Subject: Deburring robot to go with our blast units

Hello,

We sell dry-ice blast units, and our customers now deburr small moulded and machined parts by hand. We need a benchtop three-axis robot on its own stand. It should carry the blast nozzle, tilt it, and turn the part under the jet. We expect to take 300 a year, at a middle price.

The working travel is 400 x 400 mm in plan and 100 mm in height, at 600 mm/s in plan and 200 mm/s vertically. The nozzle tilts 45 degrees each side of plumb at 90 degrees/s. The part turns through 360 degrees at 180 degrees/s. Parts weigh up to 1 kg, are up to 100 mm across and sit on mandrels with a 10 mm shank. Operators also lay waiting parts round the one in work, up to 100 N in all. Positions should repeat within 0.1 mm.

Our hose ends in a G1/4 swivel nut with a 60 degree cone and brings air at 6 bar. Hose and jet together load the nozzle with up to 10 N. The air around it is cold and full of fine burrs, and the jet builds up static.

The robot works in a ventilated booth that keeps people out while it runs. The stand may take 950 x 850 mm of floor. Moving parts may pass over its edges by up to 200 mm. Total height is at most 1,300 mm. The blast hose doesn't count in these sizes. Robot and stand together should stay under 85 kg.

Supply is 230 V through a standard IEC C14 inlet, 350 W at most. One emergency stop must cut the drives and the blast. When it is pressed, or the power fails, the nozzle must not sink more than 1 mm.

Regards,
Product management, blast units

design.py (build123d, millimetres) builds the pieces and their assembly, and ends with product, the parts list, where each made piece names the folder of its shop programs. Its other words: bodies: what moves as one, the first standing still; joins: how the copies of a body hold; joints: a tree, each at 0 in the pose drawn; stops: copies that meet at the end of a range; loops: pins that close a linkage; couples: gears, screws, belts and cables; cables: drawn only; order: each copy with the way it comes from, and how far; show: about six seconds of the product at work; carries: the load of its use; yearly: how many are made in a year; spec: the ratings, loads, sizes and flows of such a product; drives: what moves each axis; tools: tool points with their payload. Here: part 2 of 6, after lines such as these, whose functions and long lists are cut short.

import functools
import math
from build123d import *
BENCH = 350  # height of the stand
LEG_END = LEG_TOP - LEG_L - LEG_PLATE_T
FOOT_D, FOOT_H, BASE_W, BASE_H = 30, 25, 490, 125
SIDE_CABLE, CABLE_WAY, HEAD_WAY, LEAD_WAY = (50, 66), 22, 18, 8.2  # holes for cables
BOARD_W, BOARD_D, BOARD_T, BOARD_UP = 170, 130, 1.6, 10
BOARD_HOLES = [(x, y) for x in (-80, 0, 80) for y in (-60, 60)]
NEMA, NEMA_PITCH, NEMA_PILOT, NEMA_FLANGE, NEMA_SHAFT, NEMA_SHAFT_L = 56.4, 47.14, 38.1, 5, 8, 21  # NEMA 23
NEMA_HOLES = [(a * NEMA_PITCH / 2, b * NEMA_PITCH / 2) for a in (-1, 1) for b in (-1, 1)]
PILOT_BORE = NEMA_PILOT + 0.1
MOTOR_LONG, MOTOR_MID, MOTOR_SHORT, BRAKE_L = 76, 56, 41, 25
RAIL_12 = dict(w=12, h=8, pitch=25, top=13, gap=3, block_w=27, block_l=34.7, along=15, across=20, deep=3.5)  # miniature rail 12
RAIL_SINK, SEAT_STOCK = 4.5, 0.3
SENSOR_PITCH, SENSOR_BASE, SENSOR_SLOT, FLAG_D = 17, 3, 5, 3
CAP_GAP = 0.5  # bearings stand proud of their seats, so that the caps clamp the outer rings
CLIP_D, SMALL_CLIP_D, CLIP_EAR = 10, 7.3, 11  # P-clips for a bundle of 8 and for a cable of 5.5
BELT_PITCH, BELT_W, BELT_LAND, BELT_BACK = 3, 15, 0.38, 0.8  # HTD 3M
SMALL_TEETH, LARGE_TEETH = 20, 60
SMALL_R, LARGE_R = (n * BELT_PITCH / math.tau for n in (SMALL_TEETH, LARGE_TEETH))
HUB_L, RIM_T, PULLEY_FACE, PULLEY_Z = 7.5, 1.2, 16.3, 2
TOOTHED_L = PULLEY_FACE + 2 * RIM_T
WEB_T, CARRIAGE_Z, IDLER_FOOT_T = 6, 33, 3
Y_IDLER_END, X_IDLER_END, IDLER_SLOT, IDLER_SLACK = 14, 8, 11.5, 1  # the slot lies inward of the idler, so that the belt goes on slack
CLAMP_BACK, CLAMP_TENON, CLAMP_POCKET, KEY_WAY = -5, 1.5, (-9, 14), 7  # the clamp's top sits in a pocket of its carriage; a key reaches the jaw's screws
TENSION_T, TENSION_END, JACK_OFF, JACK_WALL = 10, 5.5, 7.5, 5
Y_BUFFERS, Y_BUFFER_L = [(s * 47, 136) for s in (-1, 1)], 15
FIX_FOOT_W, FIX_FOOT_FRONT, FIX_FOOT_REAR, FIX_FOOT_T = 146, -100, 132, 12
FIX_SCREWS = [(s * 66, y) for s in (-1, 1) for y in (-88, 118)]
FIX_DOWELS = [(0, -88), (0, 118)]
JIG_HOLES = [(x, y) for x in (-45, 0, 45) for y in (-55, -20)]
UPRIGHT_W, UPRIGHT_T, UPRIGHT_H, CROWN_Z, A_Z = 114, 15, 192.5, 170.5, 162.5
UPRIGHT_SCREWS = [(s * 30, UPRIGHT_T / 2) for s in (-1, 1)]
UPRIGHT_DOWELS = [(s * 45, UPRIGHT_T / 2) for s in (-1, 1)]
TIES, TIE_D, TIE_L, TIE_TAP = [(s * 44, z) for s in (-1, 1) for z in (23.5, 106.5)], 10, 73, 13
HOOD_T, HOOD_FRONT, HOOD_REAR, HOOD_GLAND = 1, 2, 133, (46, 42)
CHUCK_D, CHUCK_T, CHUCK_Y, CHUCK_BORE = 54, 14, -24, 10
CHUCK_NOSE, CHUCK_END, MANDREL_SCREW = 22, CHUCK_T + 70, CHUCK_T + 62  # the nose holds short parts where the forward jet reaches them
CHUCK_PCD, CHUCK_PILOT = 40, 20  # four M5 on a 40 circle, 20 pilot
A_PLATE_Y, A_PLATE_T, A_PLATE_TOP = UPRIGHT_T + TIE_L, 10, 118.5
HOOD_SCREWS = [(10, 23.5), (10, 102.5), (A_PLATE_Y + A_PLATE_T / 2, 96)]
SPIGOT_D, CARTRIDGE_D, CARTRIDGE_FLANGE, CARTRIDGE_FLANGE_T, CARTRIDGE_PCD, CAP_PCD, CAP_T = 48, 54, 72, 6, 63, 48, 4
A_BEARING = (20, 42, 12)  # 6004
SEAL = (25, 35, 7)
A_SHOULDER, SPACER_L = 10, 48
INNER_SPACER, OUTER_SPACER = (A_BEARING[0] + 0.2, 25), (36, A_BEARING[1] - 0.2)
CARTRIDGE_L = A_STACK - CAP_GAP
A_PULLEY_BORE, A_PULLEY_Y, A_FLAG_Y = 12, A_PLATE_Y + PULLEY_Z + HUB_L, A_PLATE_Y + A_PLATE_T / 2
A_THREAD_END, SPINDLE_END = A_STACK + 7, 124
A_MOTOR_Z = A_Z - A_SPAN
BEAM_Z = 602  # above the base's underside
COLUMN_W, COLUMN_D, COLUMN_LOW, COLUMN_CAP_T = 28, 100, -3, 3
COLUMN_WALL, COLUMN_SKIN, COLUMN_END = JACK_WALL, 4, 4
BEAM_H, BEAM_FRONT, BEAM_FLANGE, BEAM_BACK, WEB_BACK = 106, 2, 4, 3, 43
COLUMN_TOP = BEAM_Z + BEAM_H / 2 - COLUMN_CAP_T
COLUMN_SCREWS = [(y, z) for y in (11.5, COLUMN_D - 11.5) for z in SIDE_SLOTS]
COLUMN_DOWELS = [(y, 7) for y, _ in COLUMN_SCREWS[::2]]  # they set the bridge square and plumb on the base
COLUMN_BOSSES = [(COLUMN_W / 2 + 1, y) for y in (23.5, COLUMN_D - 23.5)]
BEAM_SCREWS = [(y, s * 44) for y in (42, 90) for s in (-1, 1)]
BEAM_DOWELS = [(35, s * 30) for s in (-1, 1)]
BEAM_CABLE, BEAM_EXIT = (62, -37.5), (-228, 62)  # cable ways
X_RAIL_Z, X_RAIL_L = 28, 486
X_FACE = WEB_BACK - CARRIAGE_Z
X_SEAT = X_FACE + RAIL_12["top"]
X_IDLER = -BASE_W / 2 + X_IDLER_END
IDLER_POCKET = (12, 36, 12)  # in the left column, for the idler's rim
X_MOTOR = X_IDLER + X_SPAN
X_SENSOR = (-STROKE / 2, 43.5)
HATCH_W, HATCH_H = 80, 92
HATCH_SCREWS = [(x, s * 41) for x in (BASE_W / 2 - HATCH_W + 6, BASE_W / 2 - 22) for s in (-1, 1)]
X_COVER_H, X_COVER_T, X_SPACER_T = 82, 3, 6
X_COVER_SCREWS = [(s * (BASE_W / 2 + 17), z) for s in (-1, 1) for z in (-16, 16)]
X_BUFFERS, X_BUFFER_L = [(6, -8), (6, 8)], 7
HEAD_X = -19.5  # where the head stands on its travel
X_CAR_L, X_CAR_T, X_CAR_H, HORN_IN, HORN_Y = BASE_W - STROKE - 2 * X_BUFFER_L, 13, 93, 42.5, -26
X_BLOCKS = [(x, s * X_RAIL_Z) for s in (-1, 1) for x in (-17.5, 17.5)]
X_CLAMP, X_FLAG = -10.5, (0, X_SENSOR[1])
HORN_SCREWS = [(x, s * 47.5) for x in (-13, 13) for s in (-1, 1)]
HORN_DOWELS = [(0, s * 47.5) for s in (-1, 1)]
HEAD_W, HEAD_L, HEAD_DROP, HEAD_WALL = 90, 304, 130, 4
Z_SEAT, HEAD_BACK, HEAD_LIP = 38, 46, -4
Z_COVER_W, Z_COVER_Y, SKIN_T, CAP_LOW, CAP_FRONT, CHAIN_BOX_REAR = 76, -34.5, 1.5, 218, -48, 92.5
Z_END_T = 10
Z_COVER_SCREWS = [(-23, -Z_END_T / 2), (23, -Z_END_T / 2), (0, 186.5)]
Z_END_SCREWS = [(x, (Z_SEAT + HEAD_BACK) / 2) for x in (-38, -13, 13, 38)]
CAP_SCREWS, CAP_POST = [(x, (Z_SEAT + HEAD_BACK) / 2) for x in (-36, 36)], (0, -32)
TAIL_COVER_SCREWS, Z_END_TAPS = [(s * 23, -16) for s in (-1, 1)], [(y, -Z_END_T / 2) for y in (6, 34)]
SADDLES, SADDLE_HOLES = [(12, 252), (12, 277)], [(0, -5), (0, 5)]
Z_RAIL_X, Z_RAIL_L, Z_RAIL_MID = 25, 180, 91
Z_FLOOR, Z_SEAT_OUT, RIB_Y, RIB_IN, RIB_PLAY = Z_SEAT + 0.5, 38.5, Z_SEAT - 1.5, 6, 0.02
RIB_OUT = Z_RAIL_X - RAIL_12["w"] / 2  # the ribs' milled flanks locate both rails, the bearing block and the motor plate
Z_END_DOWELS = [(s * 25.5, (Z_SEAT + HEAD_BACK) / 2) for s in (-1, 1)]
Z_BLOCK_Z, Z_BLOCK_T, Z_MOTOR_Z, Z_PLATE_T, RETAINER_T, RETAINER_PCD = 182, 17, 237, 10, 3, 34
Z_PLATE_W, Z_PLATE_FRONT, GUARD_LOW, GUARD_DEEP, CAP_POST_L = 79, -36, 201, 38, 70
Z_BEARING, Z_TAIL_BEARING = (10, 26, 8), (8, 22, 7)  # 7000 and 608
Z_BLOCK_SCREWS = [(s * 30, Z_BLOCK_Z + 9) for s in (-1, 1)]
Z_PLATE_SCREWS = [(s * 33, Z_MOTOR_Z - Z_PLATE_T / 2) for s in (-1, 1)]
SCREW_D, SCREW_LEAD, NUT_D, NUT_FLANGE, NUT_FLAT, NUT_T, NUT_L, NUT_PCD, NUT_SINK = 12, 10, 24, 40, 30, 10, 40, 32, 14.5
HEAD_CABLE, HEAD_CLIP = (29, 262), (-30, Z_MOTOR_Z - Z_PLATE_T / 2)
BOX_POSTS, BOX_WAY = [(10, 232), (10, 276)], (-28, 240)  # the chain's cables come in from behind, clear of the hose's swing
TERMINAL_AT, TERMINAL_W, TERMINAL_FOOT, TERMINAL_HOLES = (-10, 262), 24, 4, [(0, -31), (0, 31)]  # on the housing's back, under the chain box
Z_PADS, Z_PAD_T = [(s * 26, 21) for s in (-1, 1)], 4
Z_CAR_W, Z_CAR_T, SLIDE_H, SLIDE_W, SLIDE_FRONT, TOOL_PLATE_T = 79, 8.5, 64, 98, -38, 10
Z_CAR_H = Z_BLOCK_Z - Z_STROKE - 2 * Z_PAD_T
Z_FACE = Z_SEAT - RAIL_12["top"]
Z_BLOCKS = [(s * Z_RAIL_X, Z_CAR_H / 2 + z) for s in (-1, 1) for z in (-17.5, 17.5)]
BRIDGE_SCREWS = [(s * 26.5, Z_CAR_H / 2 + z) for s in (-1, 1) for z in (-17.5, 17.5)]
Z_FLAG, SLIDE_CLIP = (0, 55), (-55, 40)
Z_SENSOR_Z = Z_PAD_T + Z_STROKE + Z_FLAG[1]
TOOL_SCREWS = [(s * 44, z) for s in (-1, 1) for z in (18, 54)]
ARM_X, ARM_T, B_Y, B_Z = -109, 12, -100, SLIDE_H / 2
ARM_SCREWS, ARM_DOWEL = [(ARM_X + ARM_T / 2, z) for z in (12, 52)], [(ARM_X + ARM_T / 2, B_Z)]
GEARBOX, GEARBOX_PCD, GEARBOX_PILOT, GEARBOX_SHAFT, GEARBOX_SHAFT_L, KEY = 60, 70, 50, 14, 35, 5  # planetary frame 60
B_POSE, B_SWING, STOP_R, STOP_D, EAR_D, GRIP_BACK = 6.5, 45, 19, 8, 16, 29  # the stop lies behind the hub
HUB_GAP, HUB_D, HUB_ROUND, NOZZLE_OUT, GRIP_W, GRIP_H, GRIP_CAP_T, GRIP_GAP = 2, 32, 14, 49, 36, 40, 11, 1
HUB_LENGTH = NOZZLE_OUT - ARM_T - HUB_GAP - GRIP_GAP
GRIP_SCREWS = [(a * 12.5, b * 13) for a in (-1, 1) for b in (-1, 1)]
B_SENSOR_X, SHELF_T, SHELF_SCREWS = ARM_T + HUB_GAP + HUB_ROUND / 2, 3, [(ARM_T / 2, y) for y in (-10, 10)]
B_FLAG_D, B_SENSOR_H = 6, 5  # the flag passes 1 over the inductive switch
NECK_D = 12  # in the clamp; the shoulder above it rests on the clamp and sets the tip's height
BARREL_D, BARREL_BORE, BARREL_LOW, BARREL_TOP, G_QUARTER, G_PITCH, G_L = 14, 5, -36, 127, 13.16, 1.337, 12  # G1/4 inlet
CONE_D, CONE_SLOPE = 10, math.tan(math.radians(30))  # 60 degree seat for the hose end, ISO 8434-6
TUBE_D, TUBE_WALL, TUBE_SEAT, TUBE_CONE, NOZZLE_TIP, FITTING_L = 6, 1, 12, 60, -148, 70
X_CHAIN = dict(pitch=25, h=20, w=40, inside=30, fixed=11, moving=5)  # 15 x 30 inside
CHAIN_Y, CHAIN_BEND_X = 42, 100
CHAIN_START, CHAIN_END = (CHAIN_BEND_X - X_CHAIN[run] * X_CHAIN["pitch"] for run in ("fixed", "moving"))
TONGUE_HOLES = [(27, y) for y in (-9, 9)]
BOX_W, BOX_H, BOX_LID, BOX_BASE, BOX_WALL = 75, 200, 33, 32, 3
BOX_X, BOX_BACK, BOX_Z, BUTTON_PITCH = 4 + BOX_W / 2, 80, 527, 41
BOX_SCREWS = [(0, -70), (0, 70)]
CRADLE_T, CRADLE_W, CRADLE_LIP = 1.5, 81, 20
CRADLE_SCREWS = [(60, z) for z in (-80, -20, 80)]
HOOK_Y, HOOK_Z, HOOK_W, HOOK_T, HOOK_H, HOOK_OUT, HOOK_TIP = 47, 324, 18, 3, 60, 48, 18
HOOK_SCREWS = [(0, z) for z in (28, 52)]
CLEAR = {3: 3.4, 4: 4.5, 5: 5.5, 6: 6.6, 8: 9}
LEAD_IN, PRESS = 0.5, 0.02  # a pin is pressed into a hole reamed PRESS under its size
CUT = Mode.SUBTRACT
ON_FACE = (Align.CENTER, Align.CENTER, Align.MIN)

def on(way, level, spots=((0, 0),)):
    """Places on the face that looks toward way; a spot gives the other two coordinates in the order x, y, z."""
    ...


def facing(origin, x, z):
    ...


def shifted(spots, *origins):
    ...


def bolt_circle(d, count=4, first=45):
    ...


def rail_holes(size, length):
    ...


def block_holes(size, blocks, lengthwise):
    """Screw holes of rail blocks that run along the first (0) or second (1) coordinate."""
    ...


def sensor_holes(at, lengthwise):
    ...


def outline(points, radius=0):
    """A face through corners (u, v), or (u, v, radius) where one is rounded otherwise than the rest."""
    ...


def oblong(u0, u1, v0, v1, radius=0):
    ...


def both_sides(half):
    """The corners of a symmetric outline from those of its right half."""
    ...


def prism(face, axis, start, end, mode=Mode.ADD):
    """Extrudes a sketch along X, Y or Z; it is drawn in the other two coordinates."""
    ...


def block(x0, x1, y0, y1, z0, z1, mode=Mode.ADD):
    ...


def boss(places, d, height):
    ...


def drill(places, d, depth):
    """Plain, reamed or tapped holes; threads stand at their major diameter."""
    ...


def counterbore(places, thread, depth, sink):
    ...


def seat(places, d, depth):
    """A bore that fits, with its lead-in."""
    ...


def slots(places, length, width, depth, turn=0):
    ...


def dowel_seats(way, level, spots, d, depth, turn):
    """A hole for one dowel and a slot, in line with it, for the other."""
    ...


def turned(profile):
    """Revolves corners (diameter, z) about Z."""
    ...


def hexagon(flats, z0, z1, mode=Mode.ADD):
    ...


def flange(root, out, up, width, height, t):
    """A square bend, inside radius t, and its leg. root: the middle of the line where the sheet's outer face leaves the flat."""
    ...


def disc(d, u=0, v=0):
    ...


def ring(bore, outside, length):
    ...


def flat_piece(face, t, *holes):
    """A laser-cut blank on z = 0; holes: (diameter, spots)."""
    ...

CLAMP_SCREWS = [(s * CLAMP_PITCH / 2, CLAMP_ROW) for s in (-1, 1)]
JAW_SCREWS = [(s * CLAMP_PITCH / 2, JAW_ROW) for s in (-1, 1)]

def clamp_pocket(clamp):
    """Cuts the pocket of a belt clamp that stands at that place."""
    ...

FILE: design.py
# ================================================================ Rotary fixture

def make_fixture_foot():
    """z = 0 on its top."""
    with BuildPart() as part:
        prism(oblong(-FIX_FOOT_W / 2, FIX_FOOT_W / 2, FIX_FOOT_FRONT, FIX_FOOT_REAR, 2), "Z", -FIX_FOOT_T, 0)
        counterbore(on("+Z", 0, FIX_SCREWS), 6, FIX_FOOT_T, 6.2)
        counterbore(on("-Z", -FIX_FOOT_T, UPRIGHT_SCREWS), 6, FIX_FOOT_T, 6.2)
        dowel_seats("+Z", 0, FIX_DOWELS[::-1], 5, FIX_FOOT_T, 90)
        dowel_seats("+Z", 0, UPRIGHT_DOWELS, 5, FIX_FOOT_T, 0)
        drill(on("+Z", 0, JIG_HOLES), 4, FIX_FOOT_T)
    return part.part


def arch(width, low):
    """The round-topped outline of the hood, from the height low."""
    return oblong(-width / 2, width / 2, low, CROWN_Z) + disc(width, 0, CROWN_Z)


def make_upright():
    with BuildPart() as part:
        prism(arch(UPRIGHT_W, 0) & oblong(-UPRIGHT_W, UPRIGHT_W, 0, UPRIGHT_H), "Y", 0, UPRIGHT_T)
        seat(on("+Y", UPRIGHT_T, [(0, A_Z)]), SPIGOT_D, UPRIGHT_T)
        drill(on("+Y", UPRIGHT_T, shifted(bolt_circle(CARTRIDGE_PCD), (0, A_Z))), 4, 11)
        counterbore(on("-Y", 0, TIES), 4, UPRIGHT_T, 4.2)
        drill(on("-Z", 0, UPRIGHT_SCREWS), 6, 16)
        drill(on("-Z", 0, UPRIGHT_DOWELS), 5 - PRESS, 11)
        for way, s in (("+X", 1), ("-X", -1)):
            drill(on(way, s * UPRIGHT_W / 2, HOOD_SCREWS[:2]), 3, 7.5)
    return part.part


def make_tie_bar():
    with BuildPart() as part:
        turned([(0, 0), (TIE_D - 1, 0), (TIE_D, 0.5), (TIE_D, TIE_L - 0.5), (TIE_D - 1, TIE_L), (0, TIE_L)])
        drill(on("-Z", 0) + on("+Z", TIE_L), 4, TIE_TAP)
    return part.part


def make_a_motor_plate():
    """Its slots let the motor drop to tighten the belt."""
    back = lambda spots: on("+Y", A_PLATE_T, spots)
    with BuildPart() as part:
        prism(oblong(-UPRIGHT_W / 2, UPRIGHT_W / 2, 2, A_PLATE_TOP, 3), "Y", 0, A_PLATE_T)
        slots(back([(0, A_MOTOR_Z)]), PILOT_BORE + 6, PILOT_BORE, A_PLATE_T, 90)
        slots(back(shifted(NEMA_HOLES, (0, A_MOTOR_Z))), CLEAR[4] + 6, CLEAR[4], A_PLATE_T, 90)
        drill(back(TIES), CLEAR[4], A_PLATE_T)
        drill(back([HOOD_GLAND]), 14, A_PLATE_T)  # cable way
        drill(on("+Z", A_PLATE_TOP, sensor_holes((0, A_PLATE_T / 2), 0)), 3, 8)
        for way, s in (("+X", 1), ("-X", -1)):
            drill(on(way, s * UPRIGHT_W / 2, [(A_PLATE_T / 2, HOOD_SCREWS[2][1])]), 3, 7.5)
    return part.part


CARTRIDGE_OUTSIDE = [(SPIGOT_D - 1.03, 0), (SPIGOT_D - 0.03, 0.5), (SPIGOT_D - 0.03, UPRIGHT_T), (CARTRIDGE_FLANGE, UPRIGHT_T), (CARTRIDGE_FLANGE, UPRIGHT_T + CARTRIDGE_FLANGE_T),
                     (CARTRIDGE_D, UPRIGHT_T + CARTRIDGE_FLANGE_T), (CARTRIDGE_D, CARTRIDGE_L)]
CARTRIDGE_INSIDE = [(A_BEARING[1] + 1, CARTRIDGE_L), (A_BEARING[1], CARTRIDGE_L - 0.5), (A_BEARING[1], A_SHOULDER), (SEAL[1], A_SHOULDER), (SEAL[1], 0.5), (SEAL[1] + 1, 0)]


def make_cartridge():
    """Both spindle bearings and the lip seal sit in one bore."""
    with BuildPart() as part:
        turned(CARTRIDGE_OUTSIDE + CARTRIDGE_INSIDE)
        drill(on("+Z", UPRIGHT_T + CARTRIDGE_FLANGE_T, bolt_circle(CARTRIDGE_PCD)), CLEAR[4], CARTRIDGE_FLANGE_T)
        drill(on("+Z", CARTRIDGE_L, bolt_circle(CAP_PCD)), 3, 9)
    return part.part


def make_bearing_cap():
    return flat_piece(disc(CARTRIDGE_D + 3), CAP_T, (36, [(0, 0)]), (CLEAR[3], bolt_circle(CAP_PCD)))


def make_inner_spacer():
    return ring(*INNER_SPACER, SPACER_L)


def make_outer_spacer():
    return ring(*OUTER_SPACER, SPACER_L)


SPINDLE_FLANGE_T, SPINDLE_FLAT, SPINDLE_FLAT_L = 8, A_PULLEY_BORE / 2 - 1, 12
SPINDLE_FRONT = [(CHUCK_PILOT - 1.03, CHUCK_Y - 3), (CHUCK_PILOT - 0.03, CHUCK_Y - 2.5), (CHUCK_PILOT - 0.03, CHUCK_Y), (49, CHUCK_Y), (50, CHUCK_Y + 0.5)]
SPINDLE_REAR = [(50, CHUCK_Y + SPINDLE_FLANGE_T), (30, CHUCK_Y + SPINDLE_FLANGE_T), (30, -2), (SEAL[0], -2), (SEAL[0], A_SHOULDER - 1), (SEAL[0] - 1, A_SHOULDER), (A_BEARING[0], A_SHOULDER),
                (A_BEARING[0], A_THREAD_END - 1), (A_BEARING[0] - 2, A_THREAD_END), (17, A_THREAD_END), (17, A_PULLEY_Y), (A_PULLEY_BORE, A_PULLEY_Y), (A_PULLEY_BORE, SPINDLE_END - 0.5), (A_PULLEY_BORE - 1, SPINDLE_END)]


def make_spindle():
    with BuildPart() as part:
        turned([(0, CHUCK_Y - 3), *SPINDLE_FRONT, *SPINDLE_REAR, (0, SPINDLE_END)])
        drill(on("-Z", CHUCK_Y, bolt_circle(CHUCK_PCD)), 5, SPINDLE_FLANGE_T)
        block(-6, 6, SPINDLE_FLAT, 7, SPINDLE_END - SPINDLE_FLAT_L, SPINDLE_END, CUT)  # flat for the pulley's set screw
        drill(on("+Y", 8.5, [(0, A_FLAG_Y)]), FLAG_D - PRESS, 17)
    return part.part


def make_workpiece_clamp():
    """A part's mandrel goes into the nose and the set screw locks it; z = 0 on the spindle's flange. The nose's bevel lets the jet pass."""
    with BuildPart() as part:
        turned([(0, 0), (CHUCK_D, 0), (CHUCK_D, CHUCK_T), (CHUCK_NOSE, CHUCK_T, 2), (CHUCK_NOSE, CHUCK_END - 4), (CHUCK_NOSE - 8, CHUCK_END), (0, CHUCK_END)])
        seat(on("-Z", 0), CHUCK_PILOT, 3.5)
        drill(on("+Z", CHUCK_END), CHUCK_BORE, 30)
        counterbore(on("+Z", CHUCK_T, bolt_circle(CHUCK_PCD)), 5, CHUCK_T, 5.2)
        drill(on("+Z", CHUCK_T, [(-21, 0), (21, 0)]), 4, CHUCK_T)
        drill(on("+Y", CHUCK_NOSE / 2, [(0, MANDREL_SCREW)]), 5, CHUCK_NOSE / 2)
    return part.part


def make_hood():
    with BuildPart() as part:
        prism(arch(UPRIGHT_W + 2 * HOOD_T, 0.5) - arch(UPRIGHT_W, 0), "Y", HOOD_FRONT, HOOD_REAR)
        drill(on("+X", UPRIGHT_W, HOOD_SCREWS), CLEAR[3] + 0.4, 2 * UPRIGHT_W)
    return part.part


def make_hood_front():
    return flat_piece(disc(UPRIGHT_W + 2 * HOOD_T, 0, CROWN_Z - UPRIGHT_H) & oblong(-UPRIGHT_W, UPRIGHT_W, 0.3, UPRIGHT_W), HOOD_T)


def make_hood_back():
    return flat_piece(arch(UPRIGHT_W + 2 * HOOD_T, 0.5), HOOD_T, (12.3, [HOOD_GLAND]))


# ================================================================ Columns and beam

def column_section(side):
    """u = 0 on the face toward the base."""
    u0, u1, end, mid = COLUMN_WALL, COLUMN_W - COLUMN_SKIN, COLUMN_END, COLUMN_BOSSES[0][0]
    groove = lambda y: [(0, y + 0.8), (0.8, y + 0.8), (0.8, y - 0.8), (0, y - 0.8)]
    face = lambda points, r=0: outline([(side * p[0], *p[1:]) for p in points], r)
    skin = face([(0, 0, 1), (COLUMN_W, 0, 1.5), (COLUMN_W, COLUMN_D, 1.5), (0, COLUMN_D, 1), *groove(COLUMN_D - 17), *groove(17)])
    voids = [face([(u0, a), (u1, a), (u1, b), (u0, b)], 1) for a, b in ((end, 22), (25, COLUMN_D - 25), (COLUMN_D - 22, COLUMN_D - end))]
    return skin - voids + [disc(8, side * mid, y) for _, y in COLUMN_BOSSES]


def column(side):
    inner, outer = ("-X", "+X")[::side]
    up = lambda spots: shifted(spots, (0, BEAM_Z))
    from_base = lambda spots, d: drill(on(inner, 0, spots), d, COLUMN_WALL)
    from_outside = lambda spots, d: drill(on(outer, side * COLUMN_W, spots), d, COLUMN_SKIN)
    with BuildPart() as part:
        prism(column_section(side), "Z", COLUMN_LOW, COLUMN_TOP)
        from_base(COLUMN_SCREWS, CLEAR[6])
        from_outside(COLUMN_SCREWS, 10.5)
        from_base(up(BEAM_SCREWS), CLEAR[5])
        from_outside(up(BEAM_SCREWS), 9)
        from_base(up(BEAM_DOWELS[:1]), 6)
        slots(on(inner, 0, up(BEAM_DOWELS[1:])), 8, 6, COLUMN_WALL, 90)
        dowel_seats(inner, 0, COLUMN_DOWELS, 6, COLUMN_WALL, 0)
        from_base(up(X_BUFFERS), 4)
        drill(on("-Y", 0, up([(x - side * BASE_W / 2, z) for x, z in X_COVER_SCREWS if x * side > 0])), 4, COLUMN_END)
        drill(on("+Z", COLUMN_TOP, [(side * x, y) for x, y in COLUMN_BOSSES]), 3, 10)
        if side > 0:
            from_base([SIDE_CABLE] + up([BEAM_CABLE]), CABLE_WAY)
            from_outside(shifted(CRADLE_SCREWS, (0, BOX_Z)), 4)
            from_outside(shifted(HOOK_SCREWS, (HOOK_Y, HOOK_Z)), 3)
        else:
            jack = up([(WEB_BACK + TENSION_T / 2, -JACK_OFF)])
            from_base(jack, CLEAR[4])
            from_outside(jack, 9)
            front, rear, half = IDLER_POCKET
            prism(oblong(front, rear, BEAM_Z - half, BEAM_Z + half, 3), "X", -COLUMN_WALL - 0.4, 0, CUT)
    return part.part


def make_right_column():
    return column(1)


def make_left_column():
    return column(-1)


def make_column_cap():
    return flat_piece(oblong(0, COLUMN_W, 0, COLUMN_D, 1.5), COLUMN_CAP_T, (CLEAR[3], COLUMN_BOSSES))


def beam_section(stock=0):
    """Open to the front for the guide, closed behind for motor and cables."""
    top, inner, web, back = BEAM_H / 2, BEAM_H / 2 - BEAM_FLANGE, WEB_BACK - WEB_T, COLUMN_D - BEAM_BACK
    mirrored = lambda half: half + [(p[0], -p[1], *p[2:]) for p in reversed(half)]
    skin = mirrored([(COLUMN_D, top, 1), (BEAM_FRONT, top, 1), (BEAM_FRONT, inner, 1), (web, inner), (web, X_RAIL_Z + 6.5, 1), (X_SEAT - stock, X_RAIL_Z + 6.5), (X_SEAT - stock, X_RAIL_Z - 7.5), (web, X_RAIL_Z - 7.5, 1)])
    chamber = mirrored([(back, 37), (85, 39, 2), (85, inner), (47.5, inner), (47.5, 39, 2), (WEB_BACK, 37)])
    return outline(skin) - outline(chamber, 1)


X_RAIL_SCREWS = [(x, s * X_RAIL_Z) for s in (-1, 1) for x in rail_holes(RAIL_12, X_RAIL_L)]
CHAIN_FOOT_SCREWS = [(CHAIN_START - u, CHAIN_Y + v) for u, v in TONGUE_HOLES]
X_LEAD_HOLE = (X_SENSOR[0] - 19, X_SENSOR[1])
BEAM_WINDOW = (BASE_W / 2 - 64, 32)


def make_beam():
    web = WEB_BACK - WEB_T
    with BuildPart() as part:
        prism(beam_section(), "X", -BASE_W / 2, BASE_W / 2)
        for way, end in (("-X", -BASE_W / 2), ("+X", BASE_W / 2)):
            drill(on(way, end, BEAM_SCREWS), 5, 15)
            drill(on(way, end, BEAM_DOWELS), 6 - PRESS, 10)
        drill(on("-Y", X_SEAT, X_RAIL_SCREWS), 3, 6.5)
        drill(on("-Y", web, sensor_holes(X_SENSOR, 0)), 3, 8)
        drill(on("-Y", web, [X_LEAD_HOLE]), LEAD_WAY, 11)
        prism(oblong(BEAM_WINDOW[0], BASE_W, -BEAM_WINDOW[1], BEAM_WINDOW[1], 6), "Y", COLUMN_D - BEAM_BACK, COLUMN_D, CUT)
        seat(on("+Y", WEB_BACK, [(X_MOTOR, 0)]), PILOT_BORE, WEB_T)
        drill(on("+Y", WEB_BACK, shifted(NEMA_HOLES, (X_MOTOR, 0))), 4, 10)
        drill(on("+Y", COLUMN_D, HATCH_SCREWS), 3, 8)
        slots(on("-Y", web, [(X_IDLER + IDLER_SLACK, 0)]), IDLER_SLOT, CLEAR[5], WEB_T)
        drill(on("-Z", -BEAM_H / 2, [(HEAD_X + X_CLAMP + u, X_FACE - z) for u, z in JAW_SCREWS]), KEY_WAY, BEAM_FLANGE)
        drill(on("+Z", BEAM_H / 2, [BEAM_EXIT]), CABLE_WAY, BEAM_FLANGE)
        drill(on("+Z", BEAM_H / 2, CHAIN_FOOT_SCREWS), 3, BEAM_FLANGE)
    return part.part


def make_beam_hatch():
    x = BASE_W / 2 - HATCH_W / 2
    return flat_piece(oblong(-HATCH_W / 2, HATCH_W / 2, -HATCH_H / 2, HATCH_H / 2, 2), SKIN_T, (CLEAR[3], shifted(HATCH_SCREWS, (-x, 0))))


def make_x_cover():
    half = BASE_W / 2 + COLUMN_W
    return flat_piece(oblong(-half, half, -X_COVER_H / 2, X_COVER_H / 2, 1), X_COVER_T, (CLEAR[4], X_COVER_SCREWS))


def make_cover_spacer():
    out = BASE_W / 2 + COLUMN_W - X_COVER_SCREWS[-1][0]
    return flat_piece(oblong(-out, out, -X_COVER_H / 2, X_COVER_H / 2, 1), X_SPACER_T, (CLEAR[5], [(0, z) for _, z in X_COVER_SCREWS[:2]]))


X_CLAMP_AT = facing((X_CLAMP, X_FACE, 0), "-X", "-Y")
X_CLAMP_SCREWS = [(X_CLAMP + u, -v) for u, v in CLAMP_SCREWS]


def make_x_carriage():
    """Its two horns reach round the beam's cover."""
    face = X_FACE - X_CAR_T
    half = [(X_FACE, X_CAR_H / 2), (0, X_CAR_H / 2), (0, BEAM_H / 2), (HORN_Y, BEAM_H / 2), (HORN_Y, HORN_IN), (face, HORN_IN)]
    with BuildPart() as part:
        prism(outline(half + [(y, -z) for y, z in reversed(half)]), "X", -X_CAR_L / 2, X_CAR_L / 2)
        counterbore(on("-Y", face, block_holes(RAIL_12, X_BLOCKS, 0) + X_CLAMP_SCREWS), 3, X_CAR_T, 6)
        drill(on("-Y", HORN_Y, HORN_SCREWS), 5, 14)
        drill(on("-Y", HORN_Y, HORN_DOWELS), 4 - PRESS, 8)
        drill(on("+Y", X_FACE, [X_FLAG]), FLAG_D - PRESS, 8)
        clamp_pocket(X_CLAMP_AT)
    return part.part


# ================================================================ Head

def housing_section(stock=0):
    """The back, the rail seats and the ribs' flanks are milled from stock; the home switch stands between the ribs."""
    w, inner, rail_seat, flank = HEAD_W / 2, HEAD_W / 2 - HEAD_WALL, Z_SEAT - stock, RIB_OUT + stock
    return outline(both_sides([(w - 1 - stock, HEAD_BACK + stock), (w, HEAD_BACK - 1), (w, HEAD_LIP), (inner, HEAD_LIP), (inner, Z_FLOOR, 0.5), (Z_SEAT_OUT, Z_FLOOR), (Z_SEAT_OUT, rail_seat),
                               (flank, rail_seat), (flank, RIB_Y), (RIB_IN, RIB_Y), (RIB_IN, Z_FLOOR)]))


Z_RAIL_SCREWS = [(s * Z_RAIL_X, Z_RAIL_MID + z) for s in (-1, 1) for z in rail_holes(RAIL_12, Z_RAIL_L)]
SADDLE_SCREWS, TERMINAL_SCREWS = shifted(SADDLE_HOLES, *SADDLES), shifted(TERMINAL_HOLES, TERMINAL_AT)
HOUSING_SINK = Z_SEAT + 5.2


def make_z_housing():
    through = lambda level, spots, d: drill(on("-Y", level, spots), d, HEAD_BACK - level)
    with BuildPart() as part:
        prism(housing_section(), "Z", 0, HEAD_L)
        through(Z_SEAT, Z_RAIL_SCREWS, 3)
        through(Z_FLOOR, sensor_holes((0, Z_SENSOR_Z), 1), 3)
        counterbore(on("-Y", RIB_Y, shifted(HORN_SCREWS, (0, HEAD_DROP))), 5, HEAD_BACK - RIB_Y, HOUSING_SINK - RIB_Y)
        dowel_seats("-Y", Z_FLOOR, shifted(HORN_DOWELS, (0, HEAD_DROP)), 4, HEAD_BACK - Z_FLOOR, 90)
        through(Z_SEAT, Z_BLOCK_SCREWS + Z_PLATE_SCREWS, CLEAR[4])
        through(RIB_Y, BOX_POSTS + TERMINAL_SCREWS, 3)
        through(Z_SEAT, [HEAD_CABLE], HEAD_WAY)
        drill(on("+X", HEAD_W / 2, SADDLE_SCREWS), CLEAR[3], HEAD_WALL)
        drill(on("-Z", 0, Z_END_SCREWS) + on("+Z", HEAD_L, CAP_SCREWS), 3, 9)
        drill(on("-Z", 0, Z_END_DOWELS), 4 - PRESS, 8)
    return part.part


def make_z_end_plate():
    """Closes the housing's lower end and floats the screw's tail bearing; z = 0 on its top."""
    with BuildPart() as part:
        prism(outline(both_sides([(HEAD_W / 2, HEAD_BACK), (HEAD_W / 2, HEAD_LIP - 2), (Z_COVER_W / 2, Z_COVER_Y)]), 1), "Z", -Z_END_T, 0)
        seat(on("+Z", 0), Z_TAIL_BEARING[1], Z_TAIL_BEARING[2] + 0.5)
        drill(on("+Z", 0), 18, Z_END_T)
        drill(on("+Z", 0, Z_END_SCREWS), CLEAR[3], Z_END_T)
        dowel_seats("+Z", 0, Z_END_DOWELS, 4, Z_END_T, 0)
        drill(on("+Z", 0, TAIL_COVER_SCREWS), 4, Z_END_T)
        drill(on("-Y", Z_COVER_Y, Z_COVER_SCREWS[:2]) + on("+X", HEAD_W / 2, Z_END_TAPS), 3, 7.5)  # the two in its side take a lamp or a probe
    return part.part


def make_tail_cover():
    """Keeps the jet's rebound out of the tail bearing."""
    x, y = TAIL_COVER_SCREWS[1]
    return flat_piece(oblong(-x - 6, x + 6, y - 6, 15, 5), SKIN_T, (CLEAR[4], TAIL_COVER_SCREWS))


def shelf_outline(front):
    """A plate that stands on the rail seats; its notch fits over the ribs, and lets the home switch's lead through."""
    half, flank = Z_PLATE_W / 2, RIB_OUT + RIB_PLAY
    return outline(both_sides([(half, front, 2), (half, Z_SEAT, 2), (flank, Z_SEAT, LEAD_IN), (flank, Z_SEAT - 8, 5.5)]))


def make_z_bearing_block():
    top = lambda spots=((0, 0),): on("+Z", Z_BLOCK_T, spots)
    with BuildPart() as part:
        prism(shelf_outline(Z_COVER_Y), "Z", 0, Z_BLOCK_T)
        seat(top(), Z_BEARING[1], 2 * Z_BEARING[2] - CAP_GAP)
        drill(top(), 21, Z_BLOCK_T)
        drill(top(bolt_circle(RETAINER_PCD)), 3, 9)
        drill(on("+Y", Z_SEAT, shifted(Z_BLOCK_SCREWS, (0, -Z_BLOCK_Z))), 4, 12)
        drill(on("-Y", Z_COVER_Y, shifted(Z_COVER_SCREWS[2:], (0, -Z_BLOCK_Z))), 3, 7.5)
    return part.part


def make_z_retainer():
    return flat_piece(disc(RETAINER_PCD + 10), RETAINER_T, (21, [(0, 0)]), (CLEAR[3], bolt_circle(RETAINER_PCD)))


POST_SINK = Z_MOTOR_Z + CAP_POST_L - HEAD_L


def make_z_motor_plate():
    """z = 0 under the motor's flange."""
    with BuildPart() as part:
        prism(shelf_outline(Z_PLATE_FRONT), "Z", -Z_PLATE_T, 0)
        seat(on("+Z", 0), PILOT_BORE, Z_PLATE_T)
        drill(on("+Z", 0, NEMA_HOLES), 4, Z_PLATE_T)
        slots(on("+Z", 0, [(CAP_POST[0], CAP_POST[1] - 4)]), 16, 8, POST_SINK, 90)
        drill(on("+Z", 0, [CAP_POST]), 3, Z_PLATE_T)
        drill(on("-Y", Z_PLATE_FRONT, shifted([HEAD_CLIP], (CLIP_EAR, -Z_MOTOR_Z))), 3, 8.5)
        drill(on("+Y", Z_SEAT, shifted(Z_PLATE_SCREWS, (0, -Z_MOTOR_Z))), 4, 11)
    return part.part


def make_z_cover():
    """z = 0 on its back. Two tabs under the cap keep fingers off the coupling"""
    t, w, top = SKIN_T, Z_COVER_W / 2, CAP_LOW + 4
    root, relief = w - 2 * t, GUARD_LOW - 2
    face = outline(both_sides([(w, -Z_END_T, 1), (w, relief), (root - 1.5, relief), (root - 1.5, GUARD_LOW), (root, GUARD_LOW), (root, top)]))
    with BuildPart() as part:
        add(flat_piece(face, t, (CLEAR[3] + 0.2, Z_COVER_SCREWS)))
        for s in (-1, 1):
            flange((s * root, (GUARD_LOW + top) / 2, t), (s, 0, 0), (0, 0, -1), top - GUARD_LOW, GUARD_DEEP, t)
    return part.part


HEAD_Y = HORN_Y - HEAD_BACK
CHAIN_HEAD_SCREWS = [(CHAIN_END - HEAD_X - u, CHAIN_Y - HEAD_Y + v) for u, v in TONGUE_HOLES]


def make_motor_cap():
    """Front, sides and top of the head; the top runs back and carries the chain. z = 0 on the housing's top."""
    t, w, low = SKIN_T, HEAD_W / 2, CAP_LOW - HEAD_L
    chain = CHAIN_Y - HEAD_Y + X_CHAIN["w"] / 2
    with BuildPart() as part:
        block(2 * t - w, w - 2 * t, CAP_FRONT, CAP_FRONT + t, low, -t)
        for s in (-1, 1):
            flange((s * (w - 2 * t), CAP_FRONT, (low - t - 1) / 2), (s, 0, 0), (0, 1, 0), -low - t - 1, HEAD_LIP - 0.3 - CAP_FRONT, t)
            block(s * (w - t), s * w, CAP_FRONT + 2 * t + 1, HEAD_LIP - 0.3, low, -0.3)
        flange((0, CAP_FRONT, -t), (0, 0, 1), (0, 1, 0), HEAD_W - 4 * t - 2, 10, t)
        prism(outline([(w, CAP_FRONT + 2 * t + 1), (w, CHAIN_BOX_REAR, 1), (0, CHAIN_BOX_REAR, 2), (0, chain, 3), (-w, chain, 3), (-w, CAP_FRONT + 2 * t + 1)]), "Z", 0, t)
        drill(on("+Z", t, CAP_SCREWS + [CAP_POST] + CHAIN_HEAD_SCREWS), CLEAR[3], t)
    return part.part


def make_chain_box():
    """Covers the terminal strip, where the chain's cables end; y = 0 on its back."""
    t, w, high = SKIN_T, HEAD_W / 2, HEAD_L - 0.3 - CAP_LOW
    depth = CHAIN_BOX_REAR - HEAD_BACK - 0.3
    with BuildPart() as part:
        block(2 * t - w, w - 2 * t, -t, 0, 0, high)
        for s in (-1, 1):
            flange((s * (w - 2 * t), 0, high / 2), (s, 0, 0), (0, -1, 0), high, depth, t)
        drill(on("+Y", 0, shifted(BOX_POSTS, (0, -CAP_LOW))), CLEAR[3], t)
        drill(on("+Y", 0, shifted([BOX_WAY], (0, -CAP_LOW))), CABLE_WAY, t)
    return part.part


# ================================================================ Slide and tilt unit

def make_z_carriage():
    """y = 0 on the rail blocks."""
    with BuildPart() as part:
        prism(oblong(-Z_CAR_W / 2, Z_CAR_W / 2, 0, Z_CAR_H, 1), "Y", -Z_CAR_T, 0)
        counterbore(on("-Y", -Z_CAR_T, block_holes(RAIL_12, Z_BLOCKS, 1)), 3, Z_CAR_T, 3.5)
        drill(on("-Y", -Z_CAR_T, BRIDGE_SCREWS), 5, Z_CAR_T)
        drill(on("-Y", -Z_CAR_T, [Z_FLAG]), FLAG_D - PRESS, Z_CAR_T)
    return part.part


BRIDGE_BACK, BRIDGE_FACE, BRIDGE_GRIP = Z_FACE - Z_CAR_T, Z_COVER_Y + 2.5, 28


def make_nut_bridge():
    """Takes the ball nut, and reaches out through both slots round the cover."""
    horn = Z_COVER_W / 2 + 1
    half = [(35, BRIDGE_BACK), (35, HEAD_LIP - 2), (SLIDE_W / 2, HEAD_LIP - 2), (SLIDE_W / 2, SLIDE_FRONT), (horn, SLIDE_FRONT), (horn, BRIDGE_FACE)]
    with BuildPart() as part:
        prism(outline(both_sides(half)), "Z", 0, SLIDE_H)
        prism(oblong(-NUT_FLANGE / 2 - 0.5, NUT_FLANGE / 2 + 0.5, -NUT_FLAT / 2 - 2, 2 * BRIDGE_BACK, 5.5), "Z", 0, NUT_SINK, CUT)
        drill(on("-Z", 0), NUT_D + 0.2, SLIDE_H)
        drill(on("-Z", NUT_SINK, bolt_circle(NUT_PCD)), 4, 13)
        counterbore(on("-Y", BRIDGE_FACE, BRIDGE_SCREWS), 5, BRIDGE_BACK - BRIDGE_FACE, BRIDGE_BACK - BRIDGE_FACE - BRIDGE_GRIP)
        drill(on("-Y", SLIDE_FRONT, TOOL_SCREWS), 4, 13)
    return part.part


def make_tool_plate():
    """y = 0 on the bridge."""
    with BuildPart() as part:
        prism(oblong(ARM_X, SLIDE_W / 2, 0, SLIDE_H, 0.5), "Y", -TOOL_PLATE_T, 0)
        counterbore(on("-Y", -TOOL_PLATE_T, TOOL_SCREWS), 4, TOOL_PLATE_T, 4.2)
        drill(on("+Y", 0, ARM_SCREWS), CLEAR[5], TOOL_PLATE_T)
        drill(on("+Y", 0, ARM_DOWEL), 4, TOOL_PLATE_T)
        drill(on("+Y", 0, shifted([SLIDE_CLIP], (-CLIP_EAR, 0))), 3, 8)
    return part.part

ARM_REACH = SLIDE_FRONT - TOOL_PLATE_T - B_Y


def make_tilt_arm():
    """Origin on the tilt axis, in the gearbox's face. The hub's stop pin runs in the curved slot."""
    with BuildPart() as part:
        prism(outline([(ARM_REACH, -B_Z), (ARM_REACH, B_Z), (-B_Z, B_Z, 2), (-B_Z, -B_Z, 2)]), "X", 0, ARM_T)
        seat(on("-X", 0), GEARBOX_PILOT + 0.05, 3.5)
        drill(on("-X", 0), GEARBOX_SHAFT + 2, ARM_T)
        counterbore(on("+X", ARM_T, bolt_circle(GEARBOX_PCD)), 5, ARM_T, 5.2)
        with BuildSketch(mode=Mode.PRIVATE) as track:
            SlotArc(Edge.make_circle(STOP_R, start_angle=-B_SWING, end_angle=B_SWING), STOP_D + 0.6)
        prism(track.sketch, "X", 0, ARM_T, CUT)
        drill(on("+Y", ARM_REACH, shifted(ARM_SCREWS, (-ARM_X, -B_Z))), 5, 14)
        drill(on("+Y", ARM_REACH, shifted(ARM_DOWEL, (-ARM_X, -B_Z))), 4 - PRESS, 9)
        drill(on("-Z", -B_Z, SHELF_SCREWS), 3, 7)
    return part.part


def make_sensor_shelf():
    return flat_piece(oblong(0, B_SENSOR_X + 6, -16, 16, 2), SHELF_T, (CLEAR[3], SHELF_SCREWS), (3, sensor_holes((B_SENSOR_X, 0), 1)))


KEY_TOP = GEARBOX_SHAFT / 2 + 2.3  # DIN 6885 keyway


B_FLAG = Rot(-B_SWING, 0, 0)  # the flag stands over its switch at the rear end of the swing


def make_nozzle_hub():
    """Keyed to the gearbox's shaft along x; its ear carries the stop pin, and its outer face is half of the nozzle's clamp."""
    lean = math.asin((HUB_D - EAR_D) / 2 / STOP_R)
    flank = [(at + d / 2 * math.sin(lean), d / 2 * math.cos(lean)) for at, d in ((0, HUB_D), (STOP_R, EAR_D))]
    with BuildPart() as part:
        prism(disc(HUB_D) + disc(EAR_D, STOP_R) + outline(flank + [(y, -z) for y, z in reversed(flank)]), "X", 0, HUB_ROUND)
        prism(oblong(-GRIP_W / 2, GRIP_BACK, -GRIP_H / 2, GRIP_H / 2, 1), "X", HUB_ROUND, HUB_LENGTH)
        drill(on("+Z", GRIP_H / 2, [(HUB_LENGTH + GRIP_GAP, 0)]), NECK_D, GRIP_H)
        seat(on("-X", 0), GEARBOX_SHAFT, HUB_LENGTH)
        block(0, HUB_LENGTH, -KEY_TOP, 0, -KEY / 2, KEY / 2, CUT)
        drill(on("+X", HUB_LENGTH, GRIP_SCREWS), 4, 12)
        drill(on("-X", 0, [(STOP_R, 0)]), STOP_D - PRESS, 13)
        drill(on("-Y", -HUB_D / 2, [(HUB_ROUND / 2, 0)]), 5, HUB_D / 2 - KEY_TOP)
        drill([B_FLAG * p for p in on("-Z", -HUB_D / 2, [(HUB_ROUND / 2, 0)])], B_FLAG_D - PRESS, 6.5)
    return part.part


def make_nozzle_cap():
    """Four screws draw it onto the barrel across a gap; x = 0 on the barrel's axis."""
    with BuildPart() as part:
        prism(oblong(-GRIP_W / 2, GRIP_W / 2, -GRIP_H / 2, GRIP_H / 2, 1), "X", GRIP_GAP, GRIP_GAP + GRIP_CAP_T)
        drill(on("+Z", GRIP_H / 2), NECK_D, GRIP_H)
        counterbore(on("+X", GRIP_GAP + GRIP_CAP_T, GRIP_SCREWS), 4, GRIP_CAP_T, 4.2)
    return part.part


BARREL_CONE = [(8, BARREL_LOW), (NECK_D, BARREL_LOW + 12), (NECK_D, GRIP_H / 2), (BARREL_D, GRIP_H / 2)]
BARREL_INLET = [(BARREL_D, BARREL_TOP - G_L - 2.5), (G_QUARTER, BARREL_TOP - G_L - 2.5), (G_QUARTER, BARREL_TOP - 1), (G_QUARTER - 2, BARREL_TOP)]


def make_nozzle_barrel():
    with BuildPart() as part:
        turned([(BARREL_BORE, BARREL_LOW), *BARREL_CONE, *BARREL_INLET, (CONE_D, BARREL_TOP), (BARREL_BORE, BARREL_TOP - (CONE_D - BARREL_BORE) / 2 / CONE_SLOPE)])
        drill(on("-Z", BARREL_LOW), TUBE_D + 0.1, TUBE_SEAT)
    return part.part


TUBE_BORE, TUBE_L = TUBE_D - 2 * TUBE_WALL, BARREL_LOW + TUBE_SEAT - NOZZLE_TIP


def make_nozzle_tube():
    """It bottoms in the barrel's seat, and its cone leads the dry-ice pellets from the barrel's bore into its own without a step"""
    cone = (BARREL_BORE - TUBE_BORE) / 2 / math.tan(math.radians(TUBE_CONE / 2))
    with BuildPart() as part:
        turned([(TUBE_BORE, 0), (TUBE_D, 0), (TUBE_D, TUBE_L), (BARREL_BORE, TUBE_L), (TUBE_BORE, TUBE_L - cone)])
    return part.part


# ================================================================ Cradle, hook and board

def make_box_cradle():
    """Origin on the column, at the middle of the box's back."""
    t, low = CRADLE_T, -BOX_H / 2 - CRADLE_T - 2
    front = -BOX_LID - BOX_BASE - t - 2
    with BuildPart() as part:
        block(2 * t, CRADLE_W, 0, t, low + 2 * t, BOX_H / 2)
        flange((2 * t, t, 1), (-1, 0, 0), (0, -1, 0), BOX_H - 2, 32, t)
        shelf = CRADLE_W - 2 * t - 1
        flange((CRADLE_W - shelf / 2, t, low + 2 * t), (0, 0, -1), (0, -1, 0), shelf, -front - t, t)
        flange((CRADLE_W - shelf / 2, front + 2 * t, low), (0, -1, 0), (0, 0, 1), shelf, CRADLE_LIP, t)
        drill(on("+Y", t, shifted(BOX_SCREWS, (BOX_X, 0))), CLEAR[4], t)
        drill(on("+X", t, shifted(CRADLE_SCREWS, (-BOX_BACK, 0))), CLEAR[4], t)
        drill(on("-Z", low, [(BOX_X, -BOX_BASE / 2 - 3)]), 20, t)
    return part.part


def make_pendant_hook():
    t = HOOK_T
    with BuildPart() as part:
        block(2 * t, HOOK_OUT - 2 * t, -HOOK_W / 2, HOOK_W / 2, 0, t)
        flange((2 * t, 0, 0), (-1, 0, 0), (0, 0, 1), HOOK_W, HOOK_H, t)
        flange((HOOK_OUT - 2 * t, 0, 0), (1, 0, 0), (0, 0, 1), HOOK_W, HOOK_TIP, t)
        drill(on("+X", t, HOOK_SCREWS), CLEAR[3], t)
    return part.part


def make_controller_board():
    return flat_piece(oblong(-BOARD_W / 2, BOARD_W / 2, -BOARD_D / 2, BOARD_D / 2), BOARD_T, (3.2, BOARD_HOLES))


# ================================================================ Bought: fasteners

SCREW_HEADS = {"ISO4762": {3: (5.5, 3, 2.5), 4: (7, 4, 3), 5: (8.5, 5, 4), 6: (10, 6, 5), 8: (13, 8, 6)},  # head diameter, height, key
               "ISO7380": {3: (5.7, 1.65, 2), 4: (7.6, 2.2, 2.5), 5: (9.5, 2.75, 3)},
               "TAPPING": {4.2: (8, 3.1, 2.5)}}


@functools.cache
def screw(kind, d, length):
    with BuildPart() as part:
        if kind == "ISO4026":
            turned([(0, -length), (0.7 * d, -length), (d, 0.15 * d - length), (d, 0), (0, 0)])
            hexagon(d / 2, -length / 2, 0, CUT)
        else:
            head, high, key = SCREW_HEADS[kind][d]
            top = [(head, 0.9 * high), (0.9 * head, high)] if kind == "ISO4762" else [(head, 0.15 * high), (0.85 * head, 0.55 * high), (0.55 * head, high)]
            turned([(0, -length), (0.76 * d, -length), (d, 0.12 * d - length), (d, 0), (head, 0), *top, (0, high)])
            hexagon(key, 0.4 * high, high, CUT)
    return part.part


@functools.cache
def pin(d, length):
    with BuildPart() as part:
        turned([(0, 0), (0.8 * d, 0), (d, 0.1 * d), (d, length - 0.1 * d), (0.8 * d, length), (0, length)])
    return part.part


@functools.cache
def hex_nut(d, flats, high):
    with BuildPart() as part:
        hexagon(flats, 0, high)
        drill(on("+Z", high), d, high)
    return part.part


@functools.cache
def standoff(length, stud):
    """Hexagon M3 standoff: tapped at the top, with a stud below z = 0."""
    with BuildPart() as part:
        hexagon(5.5, 0, length)
        boss(on("-Z", 0), 3, stud)
        drill(on("+Z", length), 3, 7)
    return part.part


def make_slot_nut():
    """For an 8 mm slot; z = 0 under the slot's lips. The spring ball that keeps it where it is put is left off"""
    with BuildPart() as part:
        block(-10, 10, -7.8, 7.8, -5.5, 0)
        block(-10, 10, -3.9, 3.9, 0, 2)
        drill(on("+Z", 2), 6, 7.5)
    return part.part


@functools.cache
def stud_foot(d, high, thread, stud):
    """A rubber foot or buffer under z = 0, with its stud above."""
    with BuildPart() as part:
        turned([(0, -high), (0.9 * d, -high, d / 10), (d, 0), (thread, 0), (thread, stud), (0, stud)])
    return part.part


def make_levelling_foot():
    drop = BENCH + LEG_END
    with BuildPart() as part:
        turned([(0, -drop), (40, -drop), (40, 6 - drop), (18, 12 - drop), (8, 12 - drop), (8, 18), (0, 18)])
        hexagon(13, -6.5, 0)  # its lock nut
    return part.part


def make_y_buffer():
    with BuildPart() as part:
        turned([(0, 8), (4, 8), (4, 0), (10, 0), (9, Y_BUFFER_L, 1), (0, Y_BUFFER_L)])
    return part.part


def make_z_pad():
    with BuildPart() as part:
        Cylinder(4, Z_PAD_T, align=ON_FACE)
    return part.part


def make_key():
    with BuildPart() as part:
        prism(oblong(-8, 8, -KEY / 2, KEY / 2, KEY / 2), "Z", 0, KEY)
    return part.part


@functools.cache
def bush(hole, length, rim):
    """Rubber sleeve bush, squeezed into a hole under z = 0."""
    with BuildPart() as part:
        boss(on("-Z", 0), hole + 0.6, length)
        if rim:
            boss(on("+Z", 0), hole + 2, rim)
        drill(on("+Z", rim), hole - 2, length + rim)
    return part.part


def cable_clip(d):
    """P-clip on a wall at z = 0; the cables run along y."""
    with BuildPart() as part:
        prism(disc(d, 0, d / 2) + oblong(0, CLIP_EAR + 5, 0, 2) - disc(d - 1.8, 0, d / 2), "Y", -5, 5)
        drill(on("+Z", 2, [(CLIP_EAR, 0)]), CLEAR[3], 2)
    return part.part


def make_cable_saddle():
    """Two screws draw it to a wall at x = 0; the cables run along y."""
    with BuildPart() as part:
        block(-10.5, 0, -5, 5, -9, 9)
        block(-8.2, 0, -5, 5, -2.75, 2.75, CUT)
        drill(on("+X", 0, SADDLE_HOLES), 3, 8)
    return part.part


def make_gland():
    """M12 cable gland, closed on its cable, for a wall under z = 0."""
    with BuildPart() as part:
        turned([(0, -8), (12, -8), (12, 6), (15, 6), (15, 18, 3), (0, 18)])
        hexagon(15, 0, 3.5)
        drill(on("+Z", 18), 5.6, 26)
        drill(on("-Z", -8), 7, 14)
    return part.part


# ================================================================ Bought: motors, gearing, guides

def motor_outline(relief):
    h = NEMA / 2
    face = outline(both_sides([(h - 4, -h), (h, 4 - h), (h, h - 4), (h - 4, h)]))
    corners = [outline([(x - a * 4.8, y - b * 4.8, 4.8), (a * NEMA, y - b * 4.8), (a * NEMA, b * NEMA), (x - a * 4.8, b * NEMA)]) for x, y in NEMA_HOLES for a, b in [(math.copysign(1, x), math.copysign(1, y))]]
    return face - corners if relief else face


MOTOR_FRONT, MOTOR_REAR, ROTOR_D, OUTLET_L, OUTLET_H = 11, 7, 35, 16, 6


@functools.cache
def motor_caps(length):
    with BuildPart() as part:
        prism(motor_outline(False), "Z", -NEMA_FLANGE, 0)
        prism(motor_outline(True), "Z", -MOTOR_FRONT, -NEMA_FLANGE)
        prism(motor_outline(True), "Z", -length, MOTOR_REAR - length)
        boss(on("+Z", 0), NEMA_PILOT, 1.6)
        drill(on("+Z", 2), NEMA_SHAFT + 0.1, length + 2)
        drill(on("+Z", 0, NEMA_HOLES), 5.1, NEMA_FLANGE)
    return part.part


@functools.cache
def motor_stator(length):
    """The long motor's leads leave by a block on its +x side."""
    with BuildPart() as part:
        prism(motor_outline(True) - disc(ROTOR_D + 0.5), "Z", MOTOR_REAR - length, -MOTOR_FRONT)
        if length == MOTOR_LONG:
            prism(oblong(-8, 8, -length, OUTLET_L - length, 2), "X", NEMA / 2, NEMA / 2 + OUTLET_H)
    return part.part


@functools.cache
def motor_rotor(length, tail=0):
    low, high, end = MOTOR_REAR + 0.5 - length, -MOTOR_FRONT - 0.5, 1 - length - tail
    with BuildPart() as part:
        turned([(0, end), (NEMA_SHAFT, end), (NEMA_SHAFT, low), (ROTOR_D, low), (ROTOR_D, high), (NEMA_SHAFT, high), (NEMA_SHAFT, NEMA_SHAFT_L - 0.5), (NEMA_SHAFT - 1, NEMA_SHAFT_L), (0, NEMA_SHAFT_L)])
        block(-4, 4, NEMA_SHAFT / 2 - 0.5, 5, 3, NEMA_SHAFT_L, CUT)
    return part.part


def make_motor_brake():
    """Spring-applied; it sits on the motor's rear cap, round the rear shaft."""
    with BuildPart() as part:
        turned([(8.1, 0), (46, 0), (46, -4), (43, -4), (43, -7), (46, -7), (46, 1 - BRAKE_L), (44, -BRAKE_L), (16, -BRAKE_L), (16, -12), (8.1, -12)])
    return part.part


def toothed(teeth, bore, z, turn=0):
    """Flanged HTD 3M wheel from z up; a groove lies at the angle turn from -x."""
    outside = teeth * BELT_PITCH / math.pi - 2 * BELT_LAND
    prism(disc(outside) - [disc(1.8, *p) for p in bolt_circle(outside - 2 * BELT_LAND, teeth, 180 + turn)], "Z", z, z + TOOTHED_L)
    for low in (z, z + TOOTHED_L - RIM_T):
        boss(on("+Z", low), outside + 3.6, RIM_T)
    drill(on("+Z", z + TOOTHED_L + HUB_L), bore, TOOTHED_L + 2 * HUB_L)


@functools.cache
def pulley(teeth, bore, hub, thread, turn=0):
    with BuildPart() as part:
        boss(on("+Z", 0), hub, HUB_L)
        toothed(teeth, bore, HUB_L, turn)
        drill(on("+Y", hub / 2, [(0, HUB_L / 2)]), thread, hub / 2)
    return part.part


def make_idler():
    with BuildPart() as part:
        toothed(SMALL_TEETH, 8.1, 0)
        drill(on("-Z", 0) + on("+Z", TOOTHED_L), 13.1, 4)
    return part.part


def make_idler_hub():
    """The two 695 bearings and their spacer are one solid that stands still"""
    with BuildPart() as part:
        half = [(8, -0.5), (8, 0), (13, 0), (13, 3.95), (8, 3.95)]
        turned([(5.1, -0.5), *half, *[(d, TOOTHED_L - z) for d, z in reversed(half)], (5.1, TOOTHED_L + 0.5)])
    return part.part


@functools.cache
def belt(length, span, far_r):
    """Endless HTD 3M belt round a small pulley at the origin and a pulley at x = span; a tooth lies on -x."""
    slant = math.asin((far_r - SMALL_R) / span)
    near, straight = SMALL_R * (math.pi / 2 - slant), span * math.cos(slant)
    half = near + straight + far_r * (math.pi / 2 + slant)

    def point(s, depth):
        s = s * 2 * half / length
        side, s = (1, s) if 0 <= s <= half else (-1, -s if s < 0 else 2 * half - s)
        if s < near + straight:
            a, run = math.pi - min(s, near) / SMALL_R, max(s - near, 0)
            return (SMALL_R - depth) * math.cos(a) + run * math.cos(slant), side * ((SMALL_R - depth) * math.sin(a) + run * math.sin(slant))
        a = (half - s) / far_r
        return span + (far_r - depth) * math.cos(a), side * (far_r - depth) * math.sin(a)

    tooth = [(-0.8, BELT_LAND - 0.02), (-0.45, 1.45), (0.45, 1.45), (0.8, BELT_LAND - 0.02)]
    teeth = Face(Wire.make_polygon([point(k * BELT_PITCH + s, depth) for k in range(length // BELT_PITCH) for s, depth in tooth]))
    a, b = (point(s * length / (2 * half), -BELT_BACK) for s in (near, near + straight))
    with BuildPart() as part:
        with BuildSketch():
            with BuildLine():
                ThreePointArc((a[0], -a[1]), (-SMALL_R - BELT_BACK, 0), a)
                Line(a, b)
                ThreePointArc(b, (span + far_r + BELT_BACK, 0), (b[0], -b[1]))
                Line((b[0], -b[1]), (a[0], -a[1]))
            make_face()
        extrude(amount=BELT_W, dir=(0, 0, 1))
        prism(teeth, "Z", 0, BELT_W, CUT)
    return part.part


def rail_section(size, play=0):
    w, h = size["w"] / 2 + play, size["h"]
    return outline(both_sides([(w, 0), (w, h - 3.5), (w - 1, h - 2.75), (w, h - 2), (w, h + play)]))


def profile_rail(size, length):
    with BuildPart() as part:
        prism(rail_section(size), "X", -length / 2, length / 2)
        holes = on("+Z", size["h"], [(x, 0) for x in rail_holes(size, length)])
        drill(holes, 3.5, size["h"])
        drill(holes, 6, RAIL_SINK)
    return part.part
